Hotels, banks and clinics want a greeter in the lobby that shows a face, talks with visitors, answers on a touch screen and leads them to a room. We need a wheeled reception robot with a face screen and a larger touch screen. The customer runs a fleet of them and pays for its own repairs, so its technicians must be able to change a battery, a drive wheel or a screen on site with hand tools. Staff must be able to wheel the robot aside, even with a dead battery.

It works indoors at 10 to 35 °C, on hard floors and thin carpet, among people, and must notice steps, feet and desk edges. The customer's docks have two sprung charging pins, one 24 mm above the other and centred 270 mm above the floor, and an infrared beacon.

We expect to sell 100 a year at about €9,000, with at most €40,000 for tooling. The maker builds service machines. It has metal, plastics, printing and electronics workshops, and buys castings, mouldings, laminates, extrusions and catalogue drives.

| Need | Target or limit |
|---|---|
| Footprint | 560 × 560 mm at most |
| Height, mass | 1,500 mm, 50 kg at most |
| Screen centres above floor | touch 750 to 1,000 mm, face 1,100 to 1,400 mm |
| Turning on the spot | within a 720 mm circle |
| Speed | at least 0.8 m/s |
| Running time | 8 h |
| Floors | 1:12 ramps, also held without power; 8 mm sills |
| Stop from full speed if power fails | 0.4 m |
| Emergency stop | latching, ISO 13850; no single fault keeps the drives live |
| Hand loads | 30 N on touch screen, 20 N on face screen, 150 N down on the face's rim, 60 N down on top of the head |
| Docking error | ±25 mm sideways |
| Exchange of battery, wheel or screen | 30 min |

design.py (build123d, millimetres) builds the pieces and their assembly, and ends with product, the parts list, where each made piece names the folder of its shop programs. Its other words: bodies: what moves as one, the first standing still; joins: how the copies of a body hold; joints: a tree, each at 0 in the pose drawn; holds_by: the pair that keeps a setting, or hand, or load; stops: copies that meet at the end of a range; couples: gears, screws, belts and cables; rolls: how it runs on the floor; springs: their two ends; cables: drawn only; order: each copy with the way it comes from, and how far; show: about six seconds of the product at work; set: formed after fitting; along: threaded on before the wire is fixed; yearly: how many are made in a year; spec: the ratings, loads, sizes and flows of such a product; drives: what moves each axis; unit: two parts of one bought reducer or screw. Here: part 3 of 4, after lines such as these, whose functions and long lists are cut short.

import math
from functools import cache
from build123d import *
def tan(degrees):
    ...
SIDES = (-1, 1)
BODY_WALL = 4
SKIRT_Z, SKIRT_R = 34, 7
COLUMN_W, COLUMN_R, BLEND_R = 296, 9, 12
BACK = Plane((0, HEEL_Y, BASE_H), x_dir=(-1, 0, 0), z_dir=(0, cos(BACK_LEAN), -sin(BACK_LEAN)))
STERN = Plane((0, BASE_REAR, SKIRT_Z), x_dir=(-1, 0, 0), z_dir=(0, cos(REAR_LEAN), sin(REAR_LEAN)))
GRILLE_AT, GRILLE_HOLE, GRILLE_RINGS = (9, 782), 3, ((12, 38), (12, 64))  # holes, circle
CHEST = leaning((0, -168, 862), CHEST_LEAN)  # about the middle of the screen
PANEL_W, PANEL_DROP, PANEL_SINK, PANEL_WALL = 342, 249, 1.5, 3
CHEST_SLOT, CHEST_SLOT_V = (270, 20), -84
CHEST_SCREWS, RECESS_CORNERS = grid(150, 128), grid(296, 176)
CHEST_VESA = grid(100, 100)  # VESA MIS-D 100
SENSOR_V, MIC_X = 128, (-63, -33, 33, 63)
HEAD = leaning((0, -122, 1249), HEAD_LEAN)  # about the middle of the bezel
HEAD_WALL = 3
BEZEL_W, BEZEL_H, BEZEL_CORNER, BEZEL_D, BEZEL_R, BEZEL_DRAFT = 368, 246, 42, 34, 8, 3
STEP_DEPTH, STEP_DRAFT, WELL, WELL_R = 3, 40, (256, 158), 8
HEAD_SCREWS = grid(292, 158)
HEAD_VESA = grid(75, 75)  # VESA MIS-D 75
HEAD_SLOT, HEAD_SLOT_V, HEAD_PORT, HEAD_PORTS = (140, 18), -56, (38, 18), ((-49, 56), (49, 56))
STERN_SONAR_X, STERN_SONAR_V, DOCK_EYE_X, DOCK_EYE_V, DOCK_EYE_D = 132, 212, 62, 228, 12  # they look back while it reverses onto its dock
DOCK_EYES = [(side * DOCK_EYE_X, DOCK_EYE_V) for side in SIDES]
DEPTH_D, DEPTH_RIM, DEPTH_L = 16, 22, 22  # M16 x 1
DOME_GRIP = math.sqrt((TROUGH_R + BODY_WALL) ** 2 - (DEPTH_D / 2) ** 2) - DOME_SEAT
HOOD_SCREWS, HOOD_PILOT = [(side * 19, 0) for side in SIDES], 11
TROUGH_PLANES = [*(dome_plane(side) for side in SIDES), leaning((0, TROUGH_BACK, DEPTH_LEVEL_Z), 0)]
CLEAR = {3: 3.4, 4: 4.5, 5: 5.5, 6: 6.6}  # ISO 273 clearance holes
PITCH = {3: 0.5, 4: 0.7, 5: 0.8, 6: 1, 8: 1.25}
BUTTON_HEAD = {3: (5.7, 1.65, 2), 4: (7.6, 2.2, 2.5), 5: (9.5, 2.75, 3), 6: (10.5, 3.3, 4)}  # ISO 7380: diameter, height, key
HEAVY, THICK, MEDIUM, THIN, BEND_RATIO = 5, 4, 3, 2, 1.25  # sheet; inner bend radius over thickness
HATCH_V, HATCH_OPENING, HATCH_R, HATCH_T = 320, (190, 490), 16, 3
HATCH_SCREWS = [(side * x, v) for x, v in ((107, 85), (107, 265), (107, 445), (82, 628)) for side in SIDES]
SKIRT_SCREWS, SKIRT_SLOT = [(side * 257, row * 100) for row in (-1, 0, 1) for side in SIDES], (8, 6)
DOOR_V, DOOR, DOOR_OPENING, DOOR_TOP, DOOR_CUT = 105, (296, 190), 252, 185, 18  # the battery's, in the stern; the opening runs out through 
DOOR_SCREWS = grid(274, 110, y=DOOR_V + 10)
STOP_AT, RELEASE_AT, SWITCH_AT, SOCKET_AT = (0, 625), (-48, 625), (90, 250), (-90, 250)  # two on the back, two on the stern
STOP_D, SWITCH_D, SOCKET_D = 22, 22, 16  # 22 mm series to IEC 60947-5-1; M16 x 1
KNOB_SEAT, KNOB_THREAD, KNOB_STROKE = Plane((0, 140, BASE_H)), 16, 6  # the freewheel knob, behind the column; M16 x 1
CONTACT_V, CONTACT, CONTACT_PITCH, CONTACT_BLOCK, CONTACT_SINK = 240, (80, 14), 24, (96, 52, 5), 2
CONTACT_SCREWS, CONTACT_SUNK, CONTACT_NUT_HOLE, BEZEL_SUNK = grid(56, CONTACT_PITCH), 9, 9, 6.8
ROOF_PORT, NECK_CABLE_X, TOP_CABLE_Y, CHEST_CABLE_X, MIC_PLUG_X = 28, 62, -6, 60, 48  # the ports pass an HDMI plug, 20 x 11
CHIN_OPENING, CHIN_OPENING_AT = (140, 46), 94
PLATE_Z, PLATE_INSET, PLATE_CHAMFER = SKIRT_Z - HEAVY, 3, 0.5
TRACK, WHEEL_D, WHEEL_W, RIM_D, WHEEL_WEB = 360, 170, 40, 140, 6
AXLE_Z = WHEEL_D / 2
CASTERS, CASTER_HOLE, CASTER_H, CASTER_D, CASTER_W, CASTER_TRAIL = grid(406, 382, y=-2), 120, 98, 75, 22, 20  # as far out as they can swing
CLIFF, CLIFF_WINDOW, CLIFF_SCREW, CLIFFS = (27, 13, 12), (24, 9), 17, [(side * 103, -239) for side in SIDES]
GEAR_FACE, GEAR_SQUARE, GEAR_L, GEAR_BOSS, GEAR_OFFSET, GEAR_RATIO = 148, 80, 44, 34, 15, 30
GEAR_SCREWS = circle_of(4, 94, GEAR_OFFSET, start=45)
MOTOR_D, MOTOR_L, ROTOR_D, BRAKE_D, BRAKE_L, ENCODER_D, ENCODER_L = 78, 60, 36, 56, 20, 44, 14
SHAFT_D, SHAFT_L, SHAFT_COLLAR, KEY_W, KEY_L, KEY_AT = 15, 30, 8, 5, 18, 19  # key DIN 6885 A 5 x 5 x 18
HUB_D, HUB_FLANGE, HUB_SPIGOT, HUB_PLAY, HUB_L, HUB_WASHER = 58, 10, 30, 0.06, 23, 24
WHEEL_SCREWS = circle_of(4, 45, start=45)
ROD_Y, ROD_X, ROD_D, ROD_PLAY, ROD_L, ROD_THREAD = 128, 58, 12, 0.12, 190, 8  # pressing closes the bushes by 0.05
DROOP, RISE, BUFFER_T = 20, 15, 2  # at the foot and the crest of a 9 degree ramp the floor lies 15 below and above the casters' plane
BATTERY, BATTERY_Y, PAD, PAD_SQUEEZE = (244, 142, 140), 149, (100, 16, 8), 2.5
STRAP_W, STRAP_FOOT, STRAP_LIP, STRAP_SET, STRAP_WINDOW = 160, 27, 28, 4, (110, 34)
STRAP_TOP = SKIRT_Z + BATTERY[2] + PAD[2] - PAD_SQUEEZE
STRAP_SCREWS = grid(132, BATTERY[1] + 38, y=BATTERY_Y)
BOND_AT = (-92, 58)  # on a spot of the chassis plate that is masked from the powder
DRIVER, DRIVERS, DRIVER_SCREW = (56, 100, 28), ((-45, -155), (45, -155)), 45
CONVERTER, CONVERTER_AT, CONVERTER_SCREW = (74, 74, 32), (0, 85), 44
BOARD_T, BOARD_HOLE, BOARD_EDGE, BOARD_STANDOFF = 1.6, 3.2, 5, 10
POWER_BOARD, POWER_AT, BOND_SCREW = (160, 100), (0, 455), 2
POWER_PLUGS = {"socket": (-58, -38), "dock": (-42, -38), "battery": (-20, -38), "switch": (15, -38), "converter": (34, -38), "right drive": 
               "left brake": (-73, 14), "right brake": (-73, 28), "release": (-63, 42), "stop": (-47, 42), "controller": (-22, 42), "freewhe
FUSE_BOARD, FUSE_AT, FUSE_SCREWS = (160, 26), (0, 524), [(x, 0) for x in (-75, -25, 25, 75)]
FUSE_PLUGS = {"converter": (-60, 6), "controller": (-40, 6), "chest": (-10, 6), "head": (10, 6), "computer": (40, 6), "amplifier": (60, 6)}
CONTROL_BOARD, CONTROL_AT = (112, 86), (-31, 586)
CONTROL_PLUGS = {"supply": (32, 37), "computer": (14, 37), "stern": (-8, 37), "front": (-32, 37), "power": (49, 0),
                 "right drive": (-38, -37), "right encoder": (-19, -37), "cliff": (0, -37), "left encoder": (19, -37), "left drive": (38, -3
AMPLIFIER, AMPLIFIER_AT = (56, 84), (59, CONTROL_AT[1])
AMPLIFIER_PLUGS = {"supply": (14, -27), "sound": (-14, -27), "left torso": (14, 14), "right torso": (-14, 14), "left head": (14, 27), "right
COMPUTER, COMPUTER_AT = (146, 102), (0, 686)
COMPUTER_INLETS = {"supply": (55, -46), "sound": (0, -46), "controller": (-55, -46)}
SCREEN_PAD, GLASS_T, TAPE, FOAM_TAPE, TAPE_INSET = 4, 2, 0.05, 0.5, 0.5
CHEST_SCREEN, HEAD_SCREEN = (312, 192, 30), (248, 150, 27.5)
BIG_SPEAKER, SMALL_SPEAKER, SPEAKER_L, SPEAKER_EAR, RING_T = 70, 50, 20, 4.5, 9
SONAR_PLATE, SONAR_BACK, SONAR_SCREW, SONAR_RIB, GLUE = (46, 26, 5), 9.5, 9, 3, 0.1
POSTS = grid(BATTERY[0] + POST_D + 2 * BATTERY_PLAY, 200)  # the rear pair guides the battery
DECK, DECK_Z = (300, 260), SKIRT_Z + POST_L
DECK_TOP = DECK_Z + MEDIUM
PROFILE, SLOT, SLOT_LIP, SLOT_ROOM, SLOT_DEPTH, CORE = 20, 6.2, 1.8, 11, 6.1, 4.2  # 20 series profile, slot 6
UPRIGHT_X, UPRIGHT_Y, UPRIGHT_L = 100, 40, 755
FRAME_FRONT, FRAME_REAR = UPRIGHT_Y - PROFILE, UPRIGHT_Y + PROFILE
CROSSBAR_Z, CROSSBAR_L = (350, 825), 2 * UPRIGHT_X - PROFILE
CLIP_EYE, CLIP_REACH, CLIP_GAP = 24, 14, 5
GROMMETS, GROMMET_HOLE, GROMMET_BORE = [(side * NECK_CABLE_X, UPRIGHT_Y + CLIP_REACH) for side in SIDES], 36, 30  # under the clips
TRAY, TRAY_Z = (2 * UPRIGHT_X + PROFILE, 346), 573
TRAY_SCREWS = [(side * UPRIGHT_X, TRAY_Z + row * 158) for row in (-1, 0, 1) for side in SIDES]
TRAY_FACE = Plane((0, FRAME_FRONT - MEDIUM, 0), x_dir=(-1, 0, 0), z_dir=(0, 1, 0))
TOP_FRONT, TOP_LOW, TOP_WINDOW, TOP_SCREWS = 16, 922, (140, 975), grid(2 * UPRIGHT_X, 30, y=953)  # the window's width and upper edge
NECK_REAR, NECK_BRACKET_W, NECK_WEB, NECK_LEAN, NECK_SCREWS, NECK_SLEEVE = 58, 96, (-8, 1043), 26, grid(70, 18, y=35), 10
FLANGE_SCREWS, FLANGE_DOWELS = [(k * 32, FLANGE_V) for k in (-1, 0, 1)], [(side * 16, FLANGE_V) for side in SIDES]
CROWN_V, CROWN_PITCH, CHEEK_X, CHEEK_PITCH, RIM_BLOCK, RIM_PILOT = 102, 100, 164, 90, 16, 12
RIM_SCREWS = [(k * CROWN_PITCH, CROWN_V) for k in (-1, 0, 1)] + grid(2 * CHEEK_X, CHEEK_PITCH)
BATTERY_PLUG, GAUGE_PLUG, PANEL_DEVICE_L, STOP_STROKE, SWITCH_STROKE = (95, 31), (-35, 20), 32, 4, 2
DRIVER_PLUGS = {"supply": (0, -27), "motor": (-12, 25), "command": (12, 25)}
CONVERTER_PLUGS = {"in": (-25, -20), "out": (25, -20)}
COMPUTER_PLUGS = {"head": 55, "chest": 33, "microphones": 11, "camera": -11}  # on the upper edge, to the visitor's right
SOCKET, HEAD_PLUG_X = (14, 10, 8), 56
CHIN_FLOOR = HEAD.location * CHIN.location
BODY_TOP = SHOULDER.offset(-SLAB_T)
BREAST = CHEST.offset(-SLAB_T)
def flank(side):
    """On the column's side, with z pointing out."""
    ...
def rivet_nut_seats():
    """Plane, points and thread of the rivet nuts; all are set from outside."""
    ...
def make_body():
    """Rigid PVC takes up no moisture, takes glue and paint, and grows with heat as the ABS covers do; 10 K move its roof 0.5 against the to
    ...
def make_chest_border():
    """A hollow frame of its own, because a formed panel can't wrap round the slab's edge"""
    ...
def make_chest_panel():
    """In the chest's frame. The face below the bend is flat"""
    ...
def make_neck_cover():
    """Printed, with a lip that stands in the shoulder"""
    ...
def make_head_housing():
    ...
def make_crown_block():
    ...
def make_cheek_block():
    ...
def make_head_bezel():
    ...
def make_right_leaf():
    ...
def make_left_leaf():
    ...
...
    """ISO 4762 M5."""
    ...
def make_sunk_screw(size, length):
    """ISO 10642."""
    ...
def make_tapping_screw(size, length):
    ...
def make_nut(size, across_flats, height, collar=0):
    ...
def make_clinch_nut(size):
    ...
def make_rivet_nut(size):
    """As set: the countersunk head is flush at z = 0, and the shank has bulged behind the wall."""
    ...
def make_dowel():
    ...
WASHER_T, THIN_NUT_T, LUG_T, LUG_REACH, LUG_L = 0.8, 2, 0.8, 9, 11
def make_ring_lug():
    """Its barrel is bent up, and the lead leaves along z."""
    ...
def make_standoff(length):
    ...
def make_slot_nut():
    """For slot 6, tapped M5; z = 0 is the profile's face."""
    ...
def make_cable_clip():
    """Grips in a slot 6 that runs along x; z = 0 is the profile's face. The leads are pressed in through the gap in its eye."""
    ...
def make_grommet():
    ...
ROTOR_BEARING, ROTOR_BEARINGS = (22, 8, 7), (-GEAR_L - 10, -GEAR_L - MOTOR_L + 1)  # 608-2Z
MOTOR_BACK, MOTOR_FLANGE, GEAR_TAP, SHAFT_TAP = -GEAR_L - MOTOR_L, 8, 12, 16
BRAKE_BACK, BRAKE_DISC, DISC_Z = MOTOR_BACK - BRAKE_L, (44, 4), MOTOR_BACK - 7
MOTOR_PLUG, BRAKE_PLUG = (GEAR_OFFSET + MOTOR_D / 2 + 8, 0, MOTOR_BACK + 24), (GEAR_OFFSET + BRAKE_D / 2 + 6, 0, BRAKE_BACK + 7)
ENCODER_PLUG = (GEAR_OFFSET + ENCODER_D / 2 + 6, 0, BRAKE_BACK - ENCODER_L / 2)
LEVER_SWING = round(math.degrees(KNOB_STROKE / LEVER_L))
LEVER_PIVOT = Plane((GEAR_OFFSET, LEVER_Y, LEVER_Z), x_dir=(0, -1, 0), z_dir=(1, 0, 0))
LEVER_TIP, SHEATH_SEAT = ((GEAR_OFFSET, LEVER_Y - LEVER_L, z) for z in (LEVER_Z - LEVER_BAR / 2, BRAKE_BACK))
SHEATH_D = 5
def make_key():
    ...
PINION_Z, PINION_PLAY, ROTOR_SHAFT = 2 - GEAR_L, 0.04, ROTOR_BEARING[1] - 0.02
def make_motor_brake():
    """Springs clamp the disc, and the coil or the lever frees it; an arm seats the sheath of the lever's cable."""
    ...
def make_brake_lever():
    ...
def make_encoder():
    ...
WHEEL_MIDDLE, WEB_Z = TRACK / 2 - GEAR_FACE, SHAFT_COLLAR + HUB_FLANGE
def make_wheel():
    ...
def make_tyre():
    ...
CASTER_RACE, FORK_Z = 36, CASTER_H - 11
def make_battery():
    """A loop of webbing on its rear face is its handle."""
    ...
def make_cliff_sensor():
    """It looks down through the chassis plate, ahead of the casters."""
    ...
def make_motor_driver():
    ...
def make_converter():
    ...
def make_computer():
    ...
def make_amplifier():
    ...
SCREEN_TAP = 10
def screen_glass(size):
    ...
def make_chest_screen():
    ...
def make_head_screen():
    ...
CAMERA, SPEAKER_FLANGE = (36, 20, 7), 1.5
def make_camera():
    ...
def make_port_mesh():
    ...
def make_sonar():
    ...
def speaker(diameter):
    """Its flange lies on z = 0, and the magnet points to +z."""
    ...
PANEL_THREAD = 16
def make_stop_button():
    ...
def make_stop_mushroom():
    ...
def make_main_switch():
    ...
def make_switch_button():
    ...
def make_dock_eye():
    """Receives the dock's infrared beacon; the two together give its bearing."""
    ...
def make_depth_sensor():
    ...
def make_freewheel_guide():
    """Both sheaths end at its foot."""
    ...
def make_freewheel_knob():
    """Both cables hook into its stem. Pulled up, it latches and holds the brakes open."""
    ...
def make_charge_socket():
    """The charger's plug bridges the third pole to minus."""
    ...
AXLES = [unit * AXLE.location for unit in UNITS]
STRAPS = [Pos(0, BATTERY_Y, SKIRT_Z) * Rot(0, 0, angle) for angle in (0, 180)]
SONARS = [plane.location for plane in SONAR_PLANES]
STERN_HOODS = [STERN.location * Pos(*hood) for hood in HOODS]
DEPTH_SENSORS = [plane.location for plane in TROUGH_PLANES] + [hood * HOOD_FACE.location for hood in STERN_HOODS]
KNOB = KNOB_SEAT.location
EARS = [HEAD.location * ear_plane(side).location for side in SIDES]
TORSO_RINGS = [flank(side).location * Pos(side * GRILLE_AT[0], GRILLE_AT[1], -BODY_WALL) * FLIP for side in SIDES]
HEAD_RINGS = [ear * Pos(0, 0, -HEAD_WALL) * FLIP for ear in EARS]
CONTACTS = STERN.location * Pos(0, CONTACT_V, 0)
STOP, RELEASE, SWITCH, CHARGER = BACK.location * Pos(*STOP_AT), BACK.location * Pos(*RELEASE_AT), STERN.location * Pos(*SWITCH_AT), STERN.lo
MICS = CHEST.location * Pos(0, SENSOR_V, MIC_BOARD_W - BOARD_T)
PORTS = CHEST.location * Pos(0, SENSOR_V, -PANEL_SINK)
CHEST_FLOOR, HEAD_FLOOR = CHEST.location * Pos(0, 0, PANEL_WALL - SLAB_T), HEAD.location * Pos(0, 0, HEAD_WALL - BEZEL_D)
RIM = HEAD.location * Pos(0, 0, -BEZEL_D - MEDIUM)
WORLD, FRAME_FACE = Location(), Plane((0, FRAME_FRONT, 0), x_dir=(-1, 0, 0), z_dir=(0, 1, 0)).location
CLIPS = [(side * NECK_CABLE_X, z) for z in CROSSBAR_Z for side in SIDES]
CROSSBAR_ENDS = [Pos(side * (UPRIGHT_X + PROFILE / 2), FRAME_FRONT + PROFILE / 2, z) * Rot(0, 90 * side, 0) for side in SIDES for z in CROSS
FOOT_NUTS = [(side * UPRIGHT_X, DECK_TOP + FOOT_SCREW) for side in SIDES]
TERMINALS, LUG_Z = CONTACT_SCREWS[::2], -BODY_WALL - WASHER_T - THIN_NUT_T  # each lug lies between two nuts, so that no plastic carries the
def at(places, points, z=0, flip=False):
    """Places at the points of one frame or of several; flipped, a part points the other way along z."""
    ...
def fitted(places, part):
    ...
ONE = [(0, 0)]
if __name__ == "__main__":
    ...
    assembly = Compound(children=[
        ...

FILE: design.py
        *fitted(at(AXLES, GEAR_SCREWS, -GEAR_L - MOTOR_FLANGE, True), make_cap_screw(16)),  # Motor screw
        *fitted([axle * Pos(GEAR_OFFSET, 0, z) for axle in AXLES for z in ROTOR_BEARINGS], ring(*ROTOR_BEARING)),  # Rotor bearing
        *fitted(AXLES, make_motor_brake()),  # Motor brake
        *fitted(AXLES, make_brake_lever()),  # Brake lever
        *fitted(at(AXLES, [(GEAR_OFFSET, 0)], DISC_Z), ring(BRAKE_DISC[0], ROTOR_SHAFT, BRAKE_DISC[1])),  # Brake disc
        *fitted(AXLES, make_encoder()),  # Encoder
        *fitted(at(AXLES, GEAR_SCREWS, THICK), make_cap_screw(14)),  # Gearhead screw
        *fitted(AXLES, make_key()),  # Key
        *fitted(at(AXLES, ONE, SHAFT_COLLAR), make_hub()),  # Hub
        *fitted(at(AXLES, ONE, SHAFT_COLLAR + HUB_L), make_hub_washer()),  # Hub washer
        *fitted(at(AXLES, ONE, SHAFT_COLLAR + HUB_L + MEDIUM), make_cap_screw(14)),  # Hub screw
        *fitted(AXLES, make_wheel()),  # Wheel
        *fitted(AXLES, make_tyre()),  # Tyre
        *fitted(at(AXLES, WHEEL_SCREWS, WEB_Z + WHEEL_WEB), make_cap_screw(14)),  # Wheel screw
        Pos(0, BATTERY_Y, SKIRT_Z) * make_battery(),  # Battery-1
        STRAPS[1] * Pos(0, STRAP_LIP - STRAP_LEG - PAD[1] / 2 - 2, STRAP_TOP - SKIRT_Z - PAD[2]) * make_battery_pad(),  # Battery pad-1
        *fitted(STRAPS, make_battery_bracket()),  # Battery bracket
        *fitted(at(WORLD, STRAP_SCREWS, SKIRT_Z + MEDIUM), make_button_screw(4, 8)),  # Battery screw
        *fitted(at(WORLD, DRIVERS, SKIRT_Z), make_motor_driver()),  # Motor driver
        *fitted(at(WORLD, DRIVER_SCREWS, SKIRT_Z + 3), make_button_screw(4, 8)),  # Driver screw
        *fitted(at(WORLD, CLIFFS, SKIRT_Z), make_cliff_sensor()),  # Cliff sensor
        *fitted(at(WORLD, CLIFF_SCREWS, SKIRT_Z + THIN), make_button_screw(3, 6)),  # Cliff screw
        *fitted(at(WORLD, POSTS, SKIRT_Z), make_post()),  # Post

        Pos(0, 0, DECK_Z) * make_deck(),  # Deck-1
        *fitted(at(WORLD, POSTS, DECK_TOP), make_button_screw(6, 16)),  # Deck screw
        *fitted(at(WORLD, GROMMETS, DECK_Z), make_grommet()),  # Grommet
        Pos(*CONVERTER_AT, DECK_TOP) * make_converter(),  # Converter-1
        *fitted(at(WORLD, CONVERTER_SCREWS, DECK_TOP + 3), make_button_screw(4, 10)),  # Converter screw
        *fitted(at(WORLD, CONVERTER_SCREWS, DECK_Z, True), make_clinch_nut(4)),  # Small clinch nut
        *fitted(at(WORLD, FOOT_SCREWS, DECK_Z, True), make_clinch_nut(5)),  # Deck clinch nut
        *fitted(at(WORLD, [(side * UPRIGHT_X, UPRIGHT_Y) for side in SIDES], DECK_TOP), make_upright()),  # Upright
        *fitted(at(WORLD, UPRIGHT_SCREWS, DECK_Z, True), make_button_screw(5, 20)),  # Upright screw
        *fitted([Pos(-CROSSBAR_L / 2, FRAME_FRONT + PROFILE / 2, z) * Rot(0, 90, 0) for z in CROSSBAR_Z], make_crossbar()),  # Crossbar
        *fitted(CROSSBAR_ENDS, ring(15, 5.3, 1.2)),  # Crossbar washer
        *fitted(at(CROSSBAR_ENDS, ONE, 1.2), make_button_screw(5, 35)),  # Crossbar screw
        *fitted(at(FRAME_FACE, CLIPS, PROFILE, True), make_cable_clip()),  # Cable clip
        *fitted(at(FRAME_FACE, FOOT_NUTS + TOP_SCREWS, 2 * PROFILE, True) + at(FRAME_FACE, TRAY_SCREWS), make_slot_nut()),  # Slot nut
        *fitted(at(FRAME_FACE, FOOT_NUTS, 2 * PROFILE + MEDIUM) + at(FRAME_FACE, TRAY_SCREWS, -MEDIUM, True), make_button_screw(5, 8)),  # Slot screw
        *fitted(at(WORLD, [(side * UPRIGHT_X, FRAME_REAR) for side in SIDES], DECK_TOP), make_foot_bracket()),  # Foot bracket
        *fitted(at(WORLD, FOOT_SCREWS, DECK_TOP + MEDIUM), make_button_screw(5, 10)),  # Foot screw
        TRAY_FACE.location * make_tray(),  # Tray-1
        *fitted(at(TRAY_FACE.location, TRAY_STANDOFFS), make_standoff(BOARD_STANDOFF)),  # Board standoff
        TRAY_FACE.location * Pos(*POWER_AT, BOARD_STANDOFF) * make_power_board(),  # Power board-1
        TRAY_FACE.location * Pos(*FUSE_AT, BOARD_STANDOFF) * make_fuse_board(),  # Fuse board-1
        TRAY_FACE.location * Pos(*CONTROL_AT, BOARD_STANDOFF) * make_controller_board(),  # Controller board-1
        TRAY_FACE.location * Pos(*COMPUTER_AT, BOARD_STANDOFF) * make_computer(),  # Computer-1
        TRAY_FACE.location * Pos(*AMPLIFIER_AT, BOARD_STANDOFF) * make_amplifier(),  # Amplifier-1
        *fitted(at(TRAY_FACE.location, TRAY_STANDOFFS, BOARD_STANDOFF + BOARD_T), make_button_screw(3, 6)),  # Board screw
        WORLD * make_top_plate(),  # Top plate-1
        *fitted(at(FRAME_FACE, TOP_SCREWS, 2 * PROFILE + THICK), ring(10, 5.3, 1)),  # Top washer
        *fitted(at(FRAME_FACE, TOP_SCREWS, 2 * PROFILE + THICK + 1), make_button_screw(5, 10)),  # Top screw
        *fitted(at(BODY_TOP.location, NECK_SCREWS, -BODY_WALL - THICK, True) + at(FLANGE.location, FLANGE_SCREWS, -THICK, True), make_clinch_nut(6)),  # Neck clinch nut
        WORLD * make_body(),  # Body-1
        *fitted(at(WORLD, SKIRT_SCREWS, SKIRT_Z, True), make_rivet_nut(5)),  # Skirt rivet nut
        *fitted([place for plane, points, _ in rivet_nut_seats()[1:] for place in at(plane.location, points)], make_rivet_nut(4)),  # Cover rivet nut
        *fitted(at(WORLD, SKIRT_SCREWS, PLATE_Z, True), make_button_screw(5, 20)),  # Skirt screw
        *fitted(SONARS, make_sonar_holder()),  # Sonar holder
        *fitted(SONARS, make_sonar()),  # Sonar
        *fitted(at(SONARS, [(0, side * SONAR_SCREW) for side in SIDES], -SONAR_BACK - SONAR_PLATE[2] - BOARD_T, True), make_tapping_screw(2.2, 6.5)),  # Sonar screw
        CONTACTS * make_contact_block(),  # Contact block-1
        *fitted(at(CONTACTS, [(0, side * CONTACT_PITCH / 2) for side in SIDES], CONTACT_BLOCK[2] - CONTACT_SINK), make_charging_contact()),  # Charging contact
        *fitted(at(CONTACTS, CONTACT_SCREWS, CONTACT_BLOCK[2] - CONTACT_SINK + THICK), make_sunk_screw(4, 25)),  # Contact screw
        *fitted(at(CONTACTS, CONTACT_SCREWS, CONTACT_BLOCK[2] - CONTACT_SINK, True) + at(CONTACTS, TERMINALS, -BODY_WALL - WASHER_T, True), make_nut(4, 7, THIN_NUT_T)),  # Terminal nut
        *fitted(at(CONTACTS, CONTACT_SCREWS, -BODY_WALL, True), ring(9, 4.3, WASHER_T)),  # Contact washer
        *fitted(at(CONTACTS, TERMINALS, LUG_Z, True) + at(WORLD, [BOND_AT], SKIRT_Z), make_ring_lug()),  # Ring lug
        Pos(*BOND_AT, SKIRT_Z + LUG_T) * make_button_screw(4, 8),  # Bond screw-1
        *fitted(at(CONTACTS, TERMINALS, LUG_Z - LUG_T, True) + at(CONTACTS, CONTACT_SCREWS[1::2], -BODY_WALL - WASHER_T, True), make_nut(4, 7, 3.2, 1.8)),  # Contact nut
        *fitted(at(STERN.location, DOCK_EYES), make_dock_eye()),  # Dock eye
        *fitted(at(STERN.location, DOCK_EYES, -BODY_WALL, True), make_nut(DOCK_EYE_D, 17, 4)),  # Eye nut
        SWITCH * make_main_switch(),  # Main switch-1
        SWITCH * make_switch_button(),  # Switch button-1
        CHARGER * make_charge_socket(),  # Charge socket-1
        STOP * make_stop_button(),  # Stop button-1
        STOP * make_stop_mushroom(),  # Stop mushroom-1
        RELEASE * make_main_switch(),  # Release switch-1
        RELEASE * make_switch_button(),  # Release button-1
        *fitted(at([SWITCH, STOP, RELEASE], ONE, -BODY_WALL, True), make_nut(STOP_D, 27, 4)),  # Switch nut
        *fitted(at(CHARGER, ONE, -BODY_WALL, True), make_nut(SOCKET_D, 19, 4)),  # Socket nut
        KNOB * make_freewheel_guide(),  # Freewheel guide-1
        KNOB * make_freewheel_knob(),  # Freewheel knob-1
        *fitted(at(KNOB, ONE, -BODY_WALL, True), make_nut(KNOB_THREAD, 19, 4)),  # Freewheel nut
        *fitted(STERN_HOODS, make_sensor_hood()),  # Sensor hood
        *fitted(at(STERN_HOODS, HOOD_SCREWS, -BODY_WALL, True), make_tapping_screw(2.9, 13)),  # Hood screw
        *fitted(DEPTH_SENSORS, make_depth_sensor()),  # Depth sensor
        *fitted(at(DEPTH_SENSORS[:2], ONE, -DOME_GRIP, True) + at(DEPTH_SENSORS[2:], ONE, -BODY_WALL, True), make_nut(DEPTH_D, 19, 4)),  # Depth nut
        *fitted(TORSO_RINGS, make_torso_speaker_ring()),  # Torso speaker ring
        *fitted(at(TORSO_RINGS, ONE, RING_T), speaker(BIG_SPEAKER)),  # Torso speaker
        *fitted(HEAD_RINGS, make_head_speaker_ring()),  # Head speaker ring
        *fitted(at(HEAD_RINGS, ONE, RING_T), speaker(SMALL_SPEAKER)),  # Head speaker
        *fitted(at(TORSO_RINGS, speaker_ears(BIG_SPEAKER), RING_T + SPEAKER_FLANGE) + at(HEAD_RINGS, speaker_ears(SMALL_SPEAKER), RING_T + SPEAKER_FLANGE), make_tapping_screw(2.9, 9.5)),  # Speaker screw
        flank(-1).location * make_left_leaf(),  # Left leaf-1
        flank(1).location * make_right_leaf(),  # Right leaf-1
        BACK.location * make_hatch(),  # Hatch-1
        STERN.location * Pos(0, DOOR_V, 0) * make_battery_door(),  # Battery door-1
        *fitted(at(BACK.location, HATCH_SCREWS, HATCH_T) + at(STERN.location, DOOR_SCREWS, HATCH_T), make_button_screw(4, 16)),  # Hatch screw
        CHEST.location * make_chest_border(),  # Chest border-1
        CHEST.location * make_chest_panel(),  # Chest panel-1
        *fitted(at(CHEST_FLOOR, CHEST_SCREWS), make_button_screw(4, 16)),  # Chest screw
        *fitted(at(PORTS, [(x, 0) for x in MIC_X]), make_microphone_port()),  # Microphone port
        *fitted(at(PORTS, [(x, 0) for x in MIC_X]), make_port_mesh()),  # Port mesh
        PORTS * make_camera_ring(),  # Camera ring-1
        CHEST.location * make_sensor_carrier(),  # Sensor carrier-1
        MICS * make_microphone_board(),  # Microphone board-1
        *fitted(at(MICS, MIC_SCREWS, 0, True), make_tapping_screw(2.9, 9.5)),  # Microphone screw
        MICS * make_camera(),  # Camera-1
        *fitted(at(MICS, CAMERA_SCREWS, -CAMERA[2], True), make_tapping_screw(2.9, 16)),  # Camera screw
        CHEST_FLOOR * make_chest_screen(),  # Chest screen-1
        CHEST_FLOOR * screen_glass(CHEST_SCREEN),  # Chest display-1
        *fitted(at(BREAST.location, CHEST_VESA, -BODY_WALL, True), ring(12, 4.3, 1)),  # Screen washer
        *fitted(at(BREAST.location, CHEST_VESA, -BODY_WALL - 1, True), make_button_screw(4, 16)),  # Chest screen screw
        CHEST_FLOOR * Pos(0, 0, CHEST_SCREEN[2]) * make_mask_tape(),  # Mask tape-1
        CHEST.location * Pos(0, 0, -PANEL_SINK) * make_chest_mask(),  # Chest mask-1
        WORLD * make_neck_bracket(),  # Neck bracket-1
        *fitted(at(BODY_TOP.location, NECK_SCREWS, 0, True), ring(NECK_SLEEVE, CLEAR[6], BODY_WALL)),  # Neck sleeve
        *fitted(at(BODY_TOP.location, NECK_SCREWS, THICK), make_button_screw(6, 20)),  # Neck screw
        *fitted(at(FLANGE.location, FLANGE_DOWELS, -THICK), make_dowel()),  # Dowel
        WORLD * make_neck_cover(),  # Neck cover-1
        HEAD.location * make_head_housing(),  # Head housing-1
        *fitted(EARS, make_speaker_disc()),  # Speaker disc
        RIM * Pos(0, CROWN_V) * make_crown_block(),  # Crown block-1
        *fitted([RIM * Pos(side * CHEEK_X, 0) * Rot(0, 0, -90 * side) for side in SIDES], make_cheek_block()),  # Cheek block
        HEAD.location * make_head_plate(),  # Head plate-1
        *fitted(at(RIM, RIM_SCREWS, MEDIUM), make_tapping_screw(2.9, 13)),  # Housing screw
        *fitted(at(HEAD.location, HEAD_SCREWS, -BEZEL_D), make_head_spacer()),  # Head spacer
        *fitted(at(HEAD.location, HEAD_SCREWS, -BEZEL_D - MEDIUM, True), make_button_screw(3, 10)),  # Spacer screw
        *fitted(at(FLANGE.location, FLANGE_SCREWS, MEDIUM), make_button_screw(6, 16)),  # Head screw
        HEAD.location * make_head_bezel(),  # Head bezel-1
        HEAD_FLOOR * make_head_screen(),  # Head screen-1
        HEAD_FLOOR * screen_glass(HEAD_SCREEN),  # Head display-1
        *fitted(at(HEAD_FLOOR, HEAD_VESA, -HEAD_WALL, True), make_button_screw(4, 10)),  # Head screen screw
        *fitted(at(HEAD.location, HEAD_SCREWS, -STEP_DEPTH), make_sunk_screw(3, 10)),  # Bezel screw
        HEAD.location * Pos(0, 0, TAPE - STEP_DEPTH) * make_head_mask(),  # Head mask-1
    ])


# ---------------------------------------------------------------- The product

WHITE, RED, DARK_RED, BLACK, DARK = "#f1efea paint", "#dc0c18 paint", "#b01420 paint", "black plastic", "#202022 paint"
STEEL, SHEET_ALUMINIUM, BAR_ALUMINIUM = "mild steel S235", "aluminium 5052-H32", "aluminium 6061-T6"
MOTOR, GEARBOX = "brushless DC motor 24 V 60 W 3.8 A 3000 rpm with spring-applied brake 24 V 4 W 0.12 N m, hand release lever and 500-line encoder", "spur gearbox 30:1, 80 mm frame"
CASTER, DRIVE_WHEEL = "swivel caster 75 mm, 50 kg, top plate 50 x 50", "drive wheel 170 x 40, polyurethane on an aluminium centre"
FREEWHEEL = "latching pull knob M16 x 1 for two push-pull cables, with NC switch 30 V 1 A, operating force 25 N"
CHEST_MONITOR, HEAD_MONITOR = "touch monitor 13.3 inch 12 V 8 W, VESA 100", "touch monitor 10.6 inch 12 V 5 W, VESA 75"
STOP_SWITCH, MAIN_SWITCH, RELEASE_SWITCH = "latching emergency stop button 22 mm, 2 NC, 30 V 3 A, operating force 32 N", "latching push switch 22 mm, 30 V 20 A", "momentary push switch 22 mm, 30 V 3 A"


def made(material, finish, *names):
    return {name: {"folder": name.lower().replace(" ", "_"), "material": material, "finish": finish} for name in names}


def standard(part, *names):
    return {name: {"bought": part} for name in names}


def unit(part, finish, material, grams, threads=()):
    return {"bought": part, "finish": finish, "material": material, "grams": grams, **({"threads": list(threads)} if threads else {})}


def thread(size, points, start, end, male=False):
    return [{"male": male, "d": size, "pitch": PITCH.get(size, 1), "from": [x, y, start], "to": [x, y, end]} for x, y in points]


def each(name, *numbers):
    """Copies by name: each("Post", 4) for the first four, each("Post", 3, 4) for a run."""
    first, last = numbers if len(numbers) > 1 else (1, *numbers)
    return [f"{name}-{k}" for k in range(first, last + 1)]


def listed(vector):
    return [round(value, 4) for value in Vector(vector)]


def spot(place, x=0, y=0, z=0):
    return (place * Pos(x, y, z)).position


def normal(place):
    return Plane(place).z_dir


def put(copies, *moves):
    """A step of the order; the moves lead from the place outward."""
    step, moves = {"put": [copies] if isinstance(copies, str) else copies}, [Vector(move) for move in moves]
    if len(moves) == 1:
        step.update({"from": listed(moves[0].normalized()), "travel": round(moves[0].length, 1)})
    elif moves:
        step["path"] = [listed(move) for move in moves]
    return step


def aside(name, steps, *moves):
    return [{"group": name, "steps": steps}, put("@" + name, *moves)]


def lead(diameter, colour, *corners, moving=None):
    """A cable through corners, each rounded to 3.2 diameters or more; its first end may lie on a moving body."""
    points = [Vector(corner) for corner in corners]
    ways = [(b - a).normalized() for a, b in zip(points, points[1:])]
    through = [(points[0], ways[0])]
    for corner, before, after in zip(points[1:], ways, ways[1:]):
        setback = max(3.3 * diameter * tan(before.get_angle(after) / 2), diameter)
        through += [(corner - before * setback, before), (corner + after * setback, after)]
    through.append((points[-1], ways[-1]))
    if moving:
        through = [through[0], *through[2:]]
    return {"d": diameter, "finish": f"{colour} rubber", "through": [[moving if moving and not k else "frame", listed(point), listed(way)] for k, (point, way) in enumerate(through)]}


X, Y, Z = Vector(1, 0, 0), Vector(0, 1, 0), Vector(0, 0, 1)
HANDS = {"left": (-1, 1), "right": (1, 2)}  # as the visitor sees them: side, number of the copies
FACE, BROW_OUT, NECK_UP = CHEST.z_dir, HEAD.z_dir, NECK_WEB_MIDDLE.y_dir
BOARD_Y = FRAME_FRONT - MEDIUM + BOARD_STANDOFF + BOARD_T
LINK_Y, CLIP_Y, SIGNAL_Y, SHELL_Y, BUTTON_Y = 50, UPRIGHT_Y + CLIP_REACH, 62, 72, 79  # the layers in which the leads pass over the boards
UNDER_DECK = {"gauge": 214, "cliff": 214, "battery": 208, "supply": 205, "freewheel": 200, "command": 193, "left brake": 186, "motor": 178, "encoder": 172, "right brake": 172, "bond": 150}  # heights at which they cross
LANES = {"left supply": (-67, 50), "right supply": (-58, 49), "left command": (-65, 61), "left encoder": (-58, 61), "bond": (-71, 57), "gauge": (-53, 55), "battery": (69, 54),
         "right command": (63, 63), "right encoder": (58, 61), "cliff": (54, 57), "right brake": (64, 46), "left brake": (58, 47)}  # down through clip and grommet
ABOVE_CLIP, BELOW_BOARDS, UNDER_ROOF, LOOP, STERN_LOOP = CROSSBAR_Z[0] + 14, TRAY_Z - TRAY[1] / 2 - 6, 300, 46, 60


def riser(board_at, plugs, base=0):
    """The start of a lead from a board on the tray: its plug, and the corner over it in a layer."""
    return lambda name, layer, shift=0: [Vector(shift - board_at[0] - plugs[name][0], y, board_at[1] + plugs[name][1]) for y in (BOARD_Y + base, layer)]


power, fused, control = riser(POWER_AT, POWER_PLUGS), riser(FUSE_AT, FUSE_PLUGS), riser(CONTROL_AT, CONTROL_PLUGS)
amplifier, computer = riser(AMPLIFIER_AT, AMPLIFIER_PLUGS, SOCKET[2]), riser(COMPUTER_AT, COMPUTER_INLETS, SOCKET[2])


def down_to(z, corners):
    """Carries a lead on, straight down or up."""
    return [*corners, Vector(*tuple(corners[-1])[:2], z)]


def lane(name, z):
    return [(*LANES[name], ABOVE_CLIP), (*LANES[name], z)]


def onto(point, z):
    """Ends a lead on a plug, from the height z above it."""
    return [Vector(point.X, point.Y, z), point]


def into(place, depth, x=0, y=0, corner=LOOP):
    """Ends a lead on the back of a part in the wall."""
    return [spot(place, x, y, -corner), spot(place, x, y, -depth)]


def driver_plug(side, name):
    x, y = DRIVER_PLUGS[name]
    return Vector(side * (DRIVERS[1][0] + x), DRIVERS[1][1] + y, SKIRT_Z + DRIVER[2] + 4)


def converter_plug(name):
    return Vector(*CONVERTER_AT, DECK_TOP + CONVERTER[2]) + Vector(CONVERTER_PLUGS[name])


def computer_top(x, rise):
    return down_to(COMPUTER_AT[1] + COMPUTER[1] / 2 + rise, [Vector(x, BOARD_Y + SOCKET[2] / 2, COMPUTER_AT[1] + COMPUTER[1] / 2)])


def through_neck(x):
    return [(x, CLIP_Y, CROSSBAR_Z[1] - 25), (x, CLIP_Y, CROSSBAR_Z[1] + 20), (x, TOP_CABLE_Y, TOP_WINDOW[1]), (x, TOP_CABLE_Y, BODY_TOP.origin.Z + 12), spot(CHIN_FLOOR, x, CHIN_OPENING_AT, -14)]


def looped(*stations, corner=LOOP):
    """A loom that goes on from plug to plug; stations: place and depth of the plug."""
    return [lead(4, "grey", *reversed(into(*a, 2.5, corner=corner)), *into(*b, -2.5, corner=corner)) for a, b in zip(stations, stations[1:])]


def freewheel_cable(hand):
    """From a brake's lever through the seat of its sheath, over the battery and up to the knob."""
    side, k = HANDS[hand]
    tip, seat, foot, z = spot(AXLES[k - 1], *LEVER_TIP), spot(AXLES[k - 1], *SHEATH_SEAT), spot(KNOB, -side * 3, z=-PANEL_DEVICE_L), UNDER_DECK["freewheel"]
    sheath = lead(SHEATH_D, "black", seat, (-seat.X, seat.Y, seat.Z), (-seat.X, seat.Y, z), *onto(foot, z), moving=f"{hand} carrier")
    return {**sheath, "through": [[f"{hand} brake lever", listed(tip), listed(-X * side)], *sheath["through"][:-1], ["knob", listed(foot), listed(Z)]]}


def side_cables(hand):
    side, k = HANDS[hand]
    axle, carrier, right, height = AXLES[k - 1], f"{hand} carrier", side > 0, UNDER_DECK
    torso, ear, magnet, speaker_x = TORSO_RINGS[k - 1], HEAD_RINGS[k - 1], RING_T + SPEAKER_L, side * (NECK_CABLE_X + 3)
    command, encoder = control(f"{hand} drive", SIGNAL_Y), control(f"{hand} encoder", SIGNAL_Y)
    chest, head = computer_top(COMPUTER_PLUGS["chest"], 45), computer_top(COMPUTER_PLUGS["head"], 20)
    if right:
        command, encoder = down_to(BELOW_BOARDS, command), down_to(BELOW_BOARDS, encoder)
    else:
        chest, head = ([*fused(name, SHELL_Y), (-video[-1].X, SHELL_Y, video[-1].Z)] for name, video in (("chest", chest), ("head", head)))
    to_encoder = [*encoder, *lane(f"{hand} encoder", height["encoder"]), *onto(spot(axle, *ENCODER_PLUG), height["encoder"])]
    to_brake = [*down_to(BELOW_BOARDS + (10 if right else 30), power(f"{hand} brake", CLIP_Y if right else LANES["right brake"][1])), *lane(f"{hand} brake", height[f"{hand} brake"]), *onto(spot(axle, *BRAKE_PLUG), height[f"{hand} brake"])]
    return [
        lead(6, "red", *power(f"{hand} drive", LINK_Y), *lane(f"{hand} supply", height["supply"]), *onto(driver_plug(side, "supply"), height["supply"])),
        lead(4, "grey", *command, *lane(f"{hand} command", height["command"]), (side * 80, 30, height["command"]), *onto(driver_plug(side, "command"), height["command"])),
        lead(7, "black", *reversed(onto(spot(axle, *MOTOR_PLUG), height["motor"])), *onto(driver_plug(side, "motor"), height["motor"]), moving=carrier),
        lead(4, "grey", *reversed(to_encoder), moving=carrier),
        lead(4, "brown", *reversed(to_brake), moving=carrier),
        lead(4, "white", *amplifier(f"{hand} torso", SIGNAL_Y), (side * 80, SIGNAL_Y, GRILLE_AT[1]), (side * 80, *GRILLE_AT), spot(torso, z=magnet)),
        lead(4, "white", *amplifier(f"{hand} head", CLIP_Y), (speaker_x, CLIP_Y, 770), *through_neck(speaker_x)[1:], spot(CHIN_FLOOR, speaker_x, CHIN_OPENING_AT, 60), spot(ear, z=magnet + 35), spot(ear, z=magnet)),
        lead(5, "black" if right else "red", *chest, *into(CHEST_FLOOR, 1, side * CHEST_CABLE_X, CHEST_SLOT_V, 80)),
        lead(5, "black" if right else "red", *head, *through_neck(side * HEAD_PLUG_X), *into(HEAD_FLOOR, 1, side * HEAD_PLUG_X, HEAD_SLOT_V, 77)),
        freewheel_cable(hand),
    ]

def cables():
    battery = Vector(BATTERY_PLUG[0], BATTERY_Y + BATTERY_PLUG[1], SKIRT_Z + BATTERY[2] + SOCKET[2])
    sonars = [(place, SONAR_BACK + SONAR_PLATE[2] + BOARD_T + 6) for place in SONARS]
    eyes = [(place, PANEL_DEVICE_L) for place in at(STERN.location, DOCK_EYES)]
    depth = [(DEPTH_SENSORS[k], DEPTH_L) for k in (1, 0, 2, 4, 3)]
    bus, gauge = control("depth", SIGNAL_Y + 4), Vector(GAUGE_PLUG[0], BATTERY_Y + GAUGE_PLUG[1], battery.Z)
    (cliff_x, cliff_y), cliff_top, leg_x = CLIFFS[1], SKIRT_Z + CLIFF[2], COLUMN_W / 2 - 20
    front, stern = control("front", SHELL_Y), control("stern", SHELL_Y)
    bond = riser(POWER_AT, {"screw": POWER_SCREWS[BOND_SCREW - 1]}, BUTTON_HEAD[3][1])("screw", LANES["bond"][1])
    return [
        lead(7, "red", *power("battery", CLIP_Y), *lane("battery", UNDER_DECK["battery"]), *onto(battery, UNDER_DECK["battery"])),
        lead(7, "red", *power("switch", SHELL_Y), (-SWITCH_AT[0], SHELL_Y, UNDER_ROOF), *into(SWITCH, PANEL_DEVICE_L)),
        lead(3, "green", *bond, *lane("bond", UNDER_DECK["bond"]), *onto(Vector(BOND_AT[0] - LUG_REACH, BOND_AT[1], SKIRT_Z + LUG_L), AXLE_Z)),
        lead(5, "red", *power("socket", SHELL_Y), (-SOCKET_AT[0], SHELL_Y, UNDER_ROOF), *into(CHARGER, PANEL_DEVICE_L)),
        *[lead(4, colour, *down_to(UNDER_ROOF - 7 * (1 + side), power("dock", SHELL_Y, 2.5 * side)), *into(CONTACTS, LUG_L - LUG_Z, x - LUG_REACH, v, 30))
          for colour, side, (x, v) in zip(("black", "red"), (1, -1), TERMINALS)],
        lead(4, "yellow", *power("stop", BUTTON_Y), (0, BUTTON_Y, CROSSBAR_Z[1]), *into(STOP, PANEL_DEVICE_L, corner=LOOP + 4)),
        lead(4, "yellow", *power("release", BUTTON_Y), (-RELEASE_AT[0], BUTTON_Y, CROSSBAR_Z[1]), *into(RELEASE, PANEL_DEVICE_L, corner=LOOP + 4)),
        lead(5, "yellow", *power("controller", LINK_Y), *reversed(control("power", LINK_Y))),
        lead(5, "red", *down_to(UNDER_ROOF + 20, power("converter", CLIP_Y)), *onto(converter_plug("in"), UNDER_ROOF - 10)),
        lead(6, "red", *fused("converter", SHELL_Y), (converter_plug("out").X, SHELL_Y, POWER_AT[1] + 45), *onto(converter_plug("out"), UNDER_ROOF)),
        *[lead(5, "red", *fused(name, layer), *reversed(board("supply", layer))) for name, board, layer in (("amplifier", amplifier, SIGNAL_Y), ("computer", computer, SIGNAL_Y), ("controller", control, SIGNAL_Y))],
        lead(3, "yellow", *down_to(BELOW_BOARDS, power("freewheel", SHELL_Y)), (73, SHELL_Y, 274), *into(KNOB, PANEL_DEVICE_L, y=-5, corner=LOOP + 6)),
        lead(3, "blue", *control("gauge", SHELL_Y), (LANES["gauge"][0], SHELL_Y, BELOW_BOARDS), *lane("gauge", UNDER_DECK["gauge"]), *onto(gauge, UNDER_DECK["gauge"])),
        lead(4, "grey", *bus, (leg_x - 8, bus[1].Y, bus[1].Z), (leg_x - 8, 0, bus[1].Z), *into(*depth[0], -2.5)), *looped(*depth[:3]),
        lead(4, "grey", *reversed(into(*depth[2], 2.5)), (-leg_x, 0, BELOW_BOARDS), (-leg_x, 0, UNDER_ROOF), *into(*depth[3], -2.5, corner=STERN_LOOP)), *looped(*depth[3:], corner=STERN_LOOP),
        lead(4, "blue", *control("computer", LINK_Y), *reversed(computer("controller", LINK_Y))),
        lead(4, "black", *computer("sound", LINK_Y), *reversed(amplifier("sound", LINK_Y))),
        lead(5, "grey", *front, (leg_x, SHELL_Y, front[0].Z), (leg_x, SHELL_Y, BELOW_BOARDS), (leg_x, -20, 275), (170, -160, DECK_TOP), *into(*sonars[2], 2.5)), *looped(*sonars[:3]),
        lead(5, "grey", *stern, *down_to(274, [Vector(33, SHELL_Y, 500)]), *into(*eyes[0], y=3)), *looped(sonars[3], *eyes, sonars[4]),
        lead(4, "grey", *down_to(BELOW_BOARDS, control("cliff", SIGNAL_Y)), *lane("cliff", UNDER_DECK["cliff"]), (45, 20, UNDER_DECK["cliff"]),
             *onto(Vector(cliff_x, -110, SKIRT_Z + CLIFF[2] / 2), UNDER_DECK["cliff"]), (cliff_x, cliff_y + CLIFF[1] / 2, SKIRT_Z + CLIFF[2] / 2)),
        lead(3, "grey", *reversed(onto(Vector(*CLIFFS[1], cliff_top), cliff_top + 12)), *onto(Vector(*CLIFFS[0], cliff_top), cliff_top + 12)),
        lead(4, "black", *computer_top(COMPUTER_PLUGS["camera"], 30), *into(MICS, CAMERA[2] + 4, corner=80)),
        lead(4, "grey", *computer_top(COMPUTER_PLUGS["microphones"], 30), *into(MICS, 0, MIC_PLUG_X, corner=80)),
        *side_cables("left"), *side_cables("right"),
    ]


def gear_case(k):
    return [f"Gearhead-{k}", *each("Output bearing", 2 * k - 1, 2 * k)]


def motor_case(k):
    return [f"Motor stator-{k}", f"Motor brake-{k}", f"Encoder-{k}", *each("Rotor bearing", 2 * k - 1, 2 * k)]


def bushes(k):
    return [f"Bush-{k + n}" for n in (0, 2, 4, 6)]


def drive_unit(hand):
    side, k = HANDS[hand]
    out = X * side
    return aside(f"{hand} drive unit", [
        put(f"Motor carrier-{k}"), put(bushes(k)[:2], -Z * 20), put(bushes(k)[2:], Z * 20),
        put([*gear_case(k), f"Output shaft-{k}"], -out * 90), put(each("Gearhead screw", 4 * k - 3, 4 * k), out * 50),
        *aside(f"{hand} motor", [put([*motor_case(k), f"Motor rotor-{k}", f"Brake disc-{k}", f"Brake lever-{k}"]), put(f"Pinion-{k}", out * 15)], -out * 30), put(each("Motor screw", 4 * k - 3, 4 * k), -out * 100),
        put(f"Key-{k}", Z * 80), put(f"Hub-{k}", out * 40), put(f"Hub washer-{k}", out * 10), put(f"Hub screw-{k}", out * 25),
        put([f"Wheel-{k}", f"Tyre-{k}"], out * 50), put(each("Wheel screw", 4 * k - 3, 4 * k), out * 50)], Z * 240)


def order():
    boards = len(TRAY_STANDOFFS)
    tray = [put("Tray-1"), put(each("Board standoff", boards), -Y * 20), put(["Power board-1", "Fuse board-1", "Controller board-1", "Computer-1", "Amplifier-1"], Y * 30), put(each("Board screw", boards), Y * 40)]
    tower = [
        put("Deck-1"), put(each("Small clinch nut", 2) + each("Deck clinch nut", 2), -Z * 20), put(each("Grommet", 2), Z * 20), put("Converter-1", Z * 30), put(each("Converter screw", 2), Z * 50),
        put(each("Upright", 2), Z * 50), put(each("Upright screw", 4), -Z * 30),
        *[step for k in (1, 2) for step in aside(f"crossbar {k}", [put(f"Crossbar-{k}"), put(each("Cable clip", 2 * k - 1, 2 * k), -X * 200)], Y * 200)],
        *[put(each(name, k, k + 1), X * side * 80) for side, k in zip(SIDES, (1, 3)) for name in ("Crossbar washer", "Crossbar screw")],
        *[put(each("Slot nut", k, k + 1), Z * UPRIGHT_L) for k in range(1, 12, 2)],
        put(each("Foot bracket", 2), Y * 100), put(each("Foot screw", 2), Z * 60), put(each("Slot screw", 2), Y * 100),
        *aside("electronics tray", tray, -Y * 200), put(each("Slot screw", 3, 8), -Y * 160),
        *aside("top", [put("Top plate-1"), put(each("Neck clinch nut", 4), -BODY_TOP.z_dir * 100)], Y * 140), put(each("Top washer", 4), Y * 100), put(each("Top screw", 4), Y * 100)]
    inward, hatchward, floorward = -STERN.z_dir, Y * 200, -Z * 320
    body = [
        put("Body-1"), put(each("Skirt rivet nut", 6), -Z * 30), put(each("Cover rivet nut", 8), BACK.z_dir * 200), put(each("Cover rivet nut", 9, 12), -inward * 100), put(each("Cover rivet nut", 13, 16), FACE * 160),
        *[step for k, place in enumerate(SONARS, 1) for step in aside(f"sonar {k}", [
            put(f"Sonar holder-{k}"), put(f"Sonar-{k}", -normal(place) * 25), put(each("Sonar screw", 2 * k - 1, 2 * k), -normal(place) * 20)], -normal(place) * 30, floorward)],
        *[step for side, k in HANDS.values() for step in aside(f"torso speaker {k}", [
            put(f"Torso speaker ring-{k}"), put(f"Torso speaker-{k}", -X * side * 20), put(each("Speaker screw", 2 * k - 1, 2 * k), -X * side * 35)], -X * side * 100, Y * 300)],
        put("Left leaf-1", -X * 120), put("Right leaf-1", X * 120), put("Contact block-1", -inward * 30),
        *[step for k in (1, 2) for step in aside(f"contact {k}", [
            put(f"Charging contact-{k}"), put(each("Contact screw", 2 * k - 1, 2 * k), -inward * 40), put(each("Terminal nut", 2 * k - 1, 2 * k), inward * 30)], -inward * 100)],
        *[put(copies, inward * 25, floorward) for copies in (each("Contact washer", 4), each("Terminal nut", 5, 6), each("Ring lug", 2), each("Contact nut", 4))],
        put(["Main switch-1", "Switch button-1", "Charge socket-1", *each("Dock eye", 2)], -inward * 100), put(["Switch nut-1", "Socket nut-1", *each("Eye nut", 2)], inward * 40, floorward),
        put(["Freewheel guide-1", "Freewheel knob-1"], Z * 60, Y * 120), put("Freewheel nut-1", floorward),
        *[step for k, plane in enumerate(TROUGH_PLANES, 1) for step in (put(f"Depth sensor-{k}", plane.z_dir * 250), put(f"Depth nut-{k}", -plane.z_dir * 25, hatchward))],
        *[step for k in (1, 2) for step in aside(f"hood {k}", [
            put(f"Sensor hood-{k}"), put(f"Depth sensor-{k + 3}", normal(DEPTH_SENSORS[-1]) * 40), put(f"Depth nut-{k + 3}", -normal(DEPTH_SENSORS[-1]) * 50)], -inward * 100)],
        put(each("Hood screw", 4), inward * 60, floorward),
        put(["Stop button-1", "Stop mushroom-1", "Release switch-1", "Release button-1"], BACK.z_dir * 200), put(each("Switch nut", 2, 3), -BACK.z_dir * 40, -Z * 150, hatchward)]
    chest = [
        put("Chest panel-1"), put(each("Microphone port", 4) + ["Camera ring-1"], FACE * 20), put(each("Port mesh", 4), FACE * 20), put("Sensor carrier-1", -FACE * 240),
        put("Microphone board-1", -FACE * 240), put(each("Microphone screw", 2), -FACE * 240), put("Camera-1", -FACE * 250), put(each("Camera screw", 2), -FACE * 240), put("Chest border-1", -FACE * 260)]
    housing = [
        put("Head housing-1"), *[put(f"Speaker disc-{k}", normal(EARS[k - 1]) * 50) for k in (1, 2)],
        *[step for k in (1, 2) for step in aside(f"head speaker {k}", [
            put(f"Head speaker ring-{k}"), put(f"Head speaker-{k}", -normal(EARS[k - 1]) * 20), put(each("Speaker screw", 2 * k + 3, 2 * k + 4), -normal(EARS[k - 1]) * 35)], -normal(EARS[k - 1]) * 15, BROW_OUT * 140)],
        put(["Crown block-1", *each("Cheek block", 2)], BROW_OUT * 40)]
    return [
        put("Chassis plate-1"), put(each("Caster bridge", 4), Z * 30),
        *[put([f"Caster plate-{k}", f"Caster fork-{k}", f"Caster wheel-{k}"], -Z * 100) for k in range(1, 5)], put(each("Caster screw", 16), -Z * 110),
        put(each("Guide rod", 4), Z * 60), put(each("Floor screw", 4), -Z * 60), put(each("Buffer", 4), Z * 200),
        put("Battery bracket-1", Z * 210), put(each("Battery screw", 2), Z * 210), put("Ring lug-3", Z * 210), put("Bond screw-1", Z * 210),
        *drive_unit("left"), *drive_unit("right"),
        put(each("Spring", 4), Z * 80), put(each("Spring guide", 4), Z * 70), put(each("Rod washer", 4), Z * 30), put(each("Locknut", 4), Z * 30),
        put(each("Post", 4), Z * 200), put(each("Floor screw", 5, 8), -Z * 60),
        put(each("Motor driver", 2) + each("Cliff sensor", 2), Z * 210), put(each("Driver screw", 4) + each("Cliff screw", 4), Z * 210),
        *aside("tower", tower, Z * 40), put(each("Deck screw", 4), Z * 30),
        *aside("body", body, Z * 1000), put(each("Skirt screw", 6), -Z * 60), put(each("Neck sleeve", 4), BODY_TOP.z_dir * 20),
        *aside("neck", [put("Neck bracket-1"), put(each("Neck clinch nut", 5, 7), -BROW_OUT * 140), put(each("Dowel", 2), BROW_OUT * 40)], Z * 30), put(each("Neck screw", 4), BODY_TOP.z_dir * 160),
        *aside("chest", chest, NECK_UP * 60, Z * 520), put(each("Chest screw", 4), FACE * 140),
        put(["Chest screen-1", "Chest display-1"], FACE * 160), put(each("Screen washer", 4), -FACE * 400), put(each("Chest screen screw", 4), -FACE * 400), put("Mask tape-1", FACE * 140), put("Chest mask-1", FACE * 140),
        put("Neck cover-1", CHEST.y_dir * 6, Z * 24, NECK_UP * 50, Z * 50), *aside("housing", housing, HEAD.y_dir * 80),
        *aside("head frame", [put("Head plate-1"), put(each("Head spacer", 4), BROW_OUT * 40), put(each("Spacer screw", 4), -BROW_OUT * 40)], BROW_OUT * 200),
        put(each("Head screw", 3), BROW_OUT * 240), put(each("Housing screw", len(RIM_SCREWS)), BROW_OUT * 160),
        *aside("face", [put("Head bezel-1"), put(["Head screen-1", "Head display-1"], BROW_OUT * 50), put(each("Head screen screw", 4), -BROW_OUT * 20)], BROW_OUT * 200),
        put(each("Bezel screw", 4), BROW_OUT * 160), put("Head mask-1", BROW_OUT * 160),
        put("Battery-1", Y * 300), *aside("battery clamp", [put("Battery bracket-2"), put("Battery pad-1", -Z * 160)], Y * 100), put(each("Battery screw", 3, 4), Z * 200),
        put("Battery door-1", -inward * 100), put(each("Hatch screw", 9, 12), -inward * 100), put("Hatch-1", BACK.z_dir * 200), put(each("Hatch screw", 8), BACK.z_dir * 200)]


def joined(how, pieces, to):
    return [[piece, other, how] for piece, other in zip(pieces, [to] * len(pieces) if isinstance(to, str) else to)]


def side_bodies(hand):
    k = HANDS[hand][1]
    return {f"{hand} carrier": [f"Motor carrier-{k}", *bushes(k), *gear_case(k), *motor_case(k), *each("Gearhead screw", 4 * k - 3, 4 * k), *each("Motor screw", 4 * k - 3, 4 * k)],
            f"{hand} rotor": [f"Motor rotor-{k}", f"Brake disc-{k}", f"Pinion-{k}"], f"{hand} brake lever": [f"Brake lever-{k}"],
            f"{hand} wheel": [f"{name}-{k}" for name in ("Output shaft", "Key", "Hub", "Hub washer", "Hub screw", "Wheel", "Tyre")] + each("Wheel screw", 4 * k - 3, 4 * k)}


def side_joints(hand):
    axle = AXLES[HANDS[hand][1] - 1]
    pivot = axle * LEVER_PIVOT.location
    return [{"name": f"{hand} suspension", "type": "slide", "on": "frame", "moves": f"{hand} carrier", "at": [HANDS[hand][0] * ROD_Y, 0, AXLE_Z + GEAR_OFFSET], "axis": [0, 0, 1], "range": [-DROOP, RISE]},  # below 0 only in a dip of the floor
            {"name": f"{hand} brake lever", "type": "hinge", "on": f"{hand} carrier", "moves": f"{hand} brake lever", "at": listed(spot(pivot)), "axis": listed(normal(pivot)), "range": [0, LEVER_SWING]},
            {"name": f"{hand} wheel", "type": "hinge", "on": f"{hand} carrier", "moves": f"{hand} wheel", "at": listed(spot(axle, z=WHEEL_MIDDLE)), "axis": [1, 0, 0]},
            {"name": f"{hand} rotor", "type": "hinge", "on": f"{hand} carrier", "moves": f"{hand} rotor", "at": listed(spot(axle, GEAR_OFFSET, z=-GEAR_L - MOTOR_L / 2)), "axis": [1, 0, 0]}]


def caster_joints(k):
    x, y = CASTERS[k - 1]
    return [{"name": f"swivel {k}", "type": "hinge", "on": "frame", "moves": f"fork {k}", "at": [x, y, FORK_Z + 2], "axis": [0, 0, 1]},
            {"name": f"caster {k}", "type": "hinge", "on": f"fork {k}", "moves": f"caster {k}", "at": [x, y + CASTER_TRAIL, CASTER_D / 2], "axis": [1, 0, 0]}]


MOTOR_TORQUE, GEAR_EFFICIENCY, MOTOR_RPM = 0.191, 0.8, 3000
WHEEL_TORQUE = round(MOTOR_TORQUE * GEAR_RATIO * GEAR_EFFICIENCY, 1)

product = {
    "name": "Dual-screen reception robot",
    "yearly": 100,
    "pieces": {
        **made("PVC", WHITE, "Body"), **made("PVC", RED, "Chest border"),  # a rigid, unplasticised moulding powder
        **made("ABS", WHITE, "Chest panel", "Head housing", "Hatch", "Battery door"), **made("ABS", RED, "Head bezel"), **made("ABS", DARK_RED, "Left leaf", "Right leaf", "Speaker disc"),
        **made("PA12", WHITE, "Neck cover"), **made("PA12", BLACK, "Sonar holder", "Sensor hood", "Sensor carrier", "Torso speaker ring", "Head speaker ring", "Contact block", "Crown block", "Cheek block"),
        **made("acrylic", BLACK, "Chest mask", "Head mask"), **made(BAR_ALUMINIUM, "aluminium", "Microphone port", "Camera ring", "Post", "Spring guide", "Head spacer"),
        **made(STEEL, DARK, "Chassis plate", "Caster bridge", "Battery bracket"),
        **made(STEEL, "zinc steel", "Motor carrier", "Hub washer", "Foot bracket", "Top plate", "Neck bracket", "Head plate"),
        **made(SHEET_ALUMINIUM, "aluminium", "Deck", "Tray"), **made("aluminium 6063-T6", "aluminium", "Upright", "Crossbar"),
        **made("hardened shaft steel", "steel", "Guide rod"), **made("phosphor bronze", "bronze", "Bush"),
        **made("spring steel", "steel", "Spring"), **made("steel C45", "blackened steel", "Hub"), **made("brass C260", "nickel", "Charging contact"),
        **made("rubber NR", "black rubber", "Buffer"), **made("foam", "black rubber", "Battery pad", "Mask tape"), **made("FR4", "green plastic", "Power board", "Fuse board", "Controller board", "Microphone board"),
        "Gearhead": unit(GEARBOX, "aluminium", "aluminium A380", 620, thread(5, GEAR_SCREWS, 0, -GEAR_TAP) + thread(5, GEAR_SCREWS, -GEAR_L, GEAR_TAP - GEAR_L)),
        "Pinion": unit(GEARBOX, "steel", "case-hardening steel 16MnCr5", 4), "Output shaft": unit(GEARBOX, "steel", "steel C45", 180, thread(5, ONE, SHAFT_L, SHAFT_L - SHAFT_TAP)),
        "Output bearing": unit(GEARBOX, "steel", "bearing steel 100Cr6", 30), "Rotor bearing": unit(MOTOR, "steel", "bearing steel 100Cr6", 12),
        "Motor stator": unit(MOTOR, DARK, "aluminium A380", 950), "Motor rotor": unit(MOTOR, "steel", "steel C45", 280), "Encoder": unit(MOTOR, BLACK, "PBT-GF30", 35),
        "Motor brake": unit(MOTOR, "zinc steel", "steel C45", 240), "Brake disc": unit(MOTOR, BLACK, "bakelite", 10), "Brake lever": unit(MOTOR, "zinc steel", "steel C45", 8),
        "Key": unit(f"parallel key DIN 6885 A {KEY_W} x {KEY_W} x {KEY_L}", "steel", "steel C45", 4),
        "Wheel": unit(DRIVE_WHEEL, "aluminium", "aluminium A380", 350), "Tyre": unit(DRIVE_WHEEL, "dark grey rubber", "TPU", 330),
        "Caster plate": unit(CASTER, "zinc steel", "steel DC01", 70), "Caster fork": unit(CASTER, "zinc steel", "steel DC01", 75), "Caster wheel": unit(CASTER, "dark grey rubber", "TPU", 90),
        "Battery": unit("lithium iron phosphate battery pack 25.6 V 25 Ah 30 A with protection board, thermistor, RS-485 charge gauge, 25 A blade fuse and handle", "blue plastic", "ABS V0", 6750),
        "Motor driver": unit("brushless motor driver 24 V 10 A with brake input and current output", DARK, "aluminium 6063-T6", 180),
        "Converter": unit("DC-DC converter 24 V to 12 V 10 A", "aluminium", "aluminium A380", 280),
        "Computer": unit("Android single-board computer 12 V 10 W with two display outputs, Wi-Fi and heat sink", "green plastic", "FR4", 220),
        "Amplifier": unit("class D amplifier board 12 V, 2 x 10 W", "blue plastic", "FR4", 70),
        "Chest screen": unit(CHEST_MONITOR, BLACK, "PC-ABS", 950, thread(4, CHEST_VESA, 0, SCREEN_TAP)), "Chest display": unit(CHEST_MONITOR, "#1f63b4 plastic", "glass", 300),
        "Head screen": unit(HEAD_MONITOR, BLACK, "PC-ABS", 560, thread(4, HEAD_VESA, 0, SCREEN_TAP)), "Head display": unit(HEAD_MONITOR, "#7f8b8a plastic", "glass", 185),
        "Camera": unit("USB camera module 5 V, 2 megapixel", BLACK, "PC", 15), "Port mesh": unit("acoustic mesh plug 6 x 2", BLACK, "felt", 0.1),
        "Sonar": unit("ultrasonic ranging module 5 V 40 kHz", "dark grey plastic", "FR4", 10), "Cliff sensor": unit("infrared distance sensor 5 V, 20 to 150 mm", BLACK, "PC", 4),
        "Depth sensor": unit("time-of-flight depth sensor 12 V 0.4 W, 8 x 8 zones over 60 x 60 degrees, 15 Hz, to 3.5 m, RS-485, M16 x 1", BLACK, "PC", 12, thread(DEPTH_D, ONE, 0, -PANEL_THREAD, True)),
        "Freewheel guide": unit(FREEWHEEL, "chrome", "zinc", 35, thread(KNOB_THREAD, ONE, 0, -PANEL_THREAD, True)), "Freewheel knob": unit(FREEWHEEL, BLACK, "PA6", 10),
        **{name: unit("panel nut M16 x 1", "chrome", "brass C360", 4, thread(SOCKET_D, ONE, 0, 4)) for name in ("Socket nut", "Depth nut", "Freewheel nut")},
        "Dock eye": unit("infrared beacon receiver 5 V 38 kHz, M12 x 1", BLACK, "PC", 8, thread(DOCK_EYE_D, ONE, 0, -PANEL_THREAD, True)), "Eye nut": unit("panel nut M12 x 1", BLACK, "PA6", 1, thread(DOCK_EYE_D, ONE, 0, 4)),
        "Torso speaker": unit("loudspeaker 70 mm 8 ohm 5 W", BLACK, "steel DC01", 110), "Head speaker": unit("loudspeaker 50 mm 8 ohm 5 W", BLACK, "steel DC01", 45),
        "Stop button": unit(STOP_SWITCH, "yellow plastic", "PA6 V0", 30, thread(STOP_D, ONE, 0, -PANEL_THREAD, True)), "Stop mushroom": unit(STOP_SWITCH, "red plastic", "PA6 V0", 15),
        "Main switch": unit(MAIN_SWITCH, "chrome", "stainless steel 304", 30, thread(SWITCH_D, ONE, 0, -PANEL_THREAD, True)), "Switch button": unit(MAIN_SWITCH, "chrome", "stainless steel 304", 5),
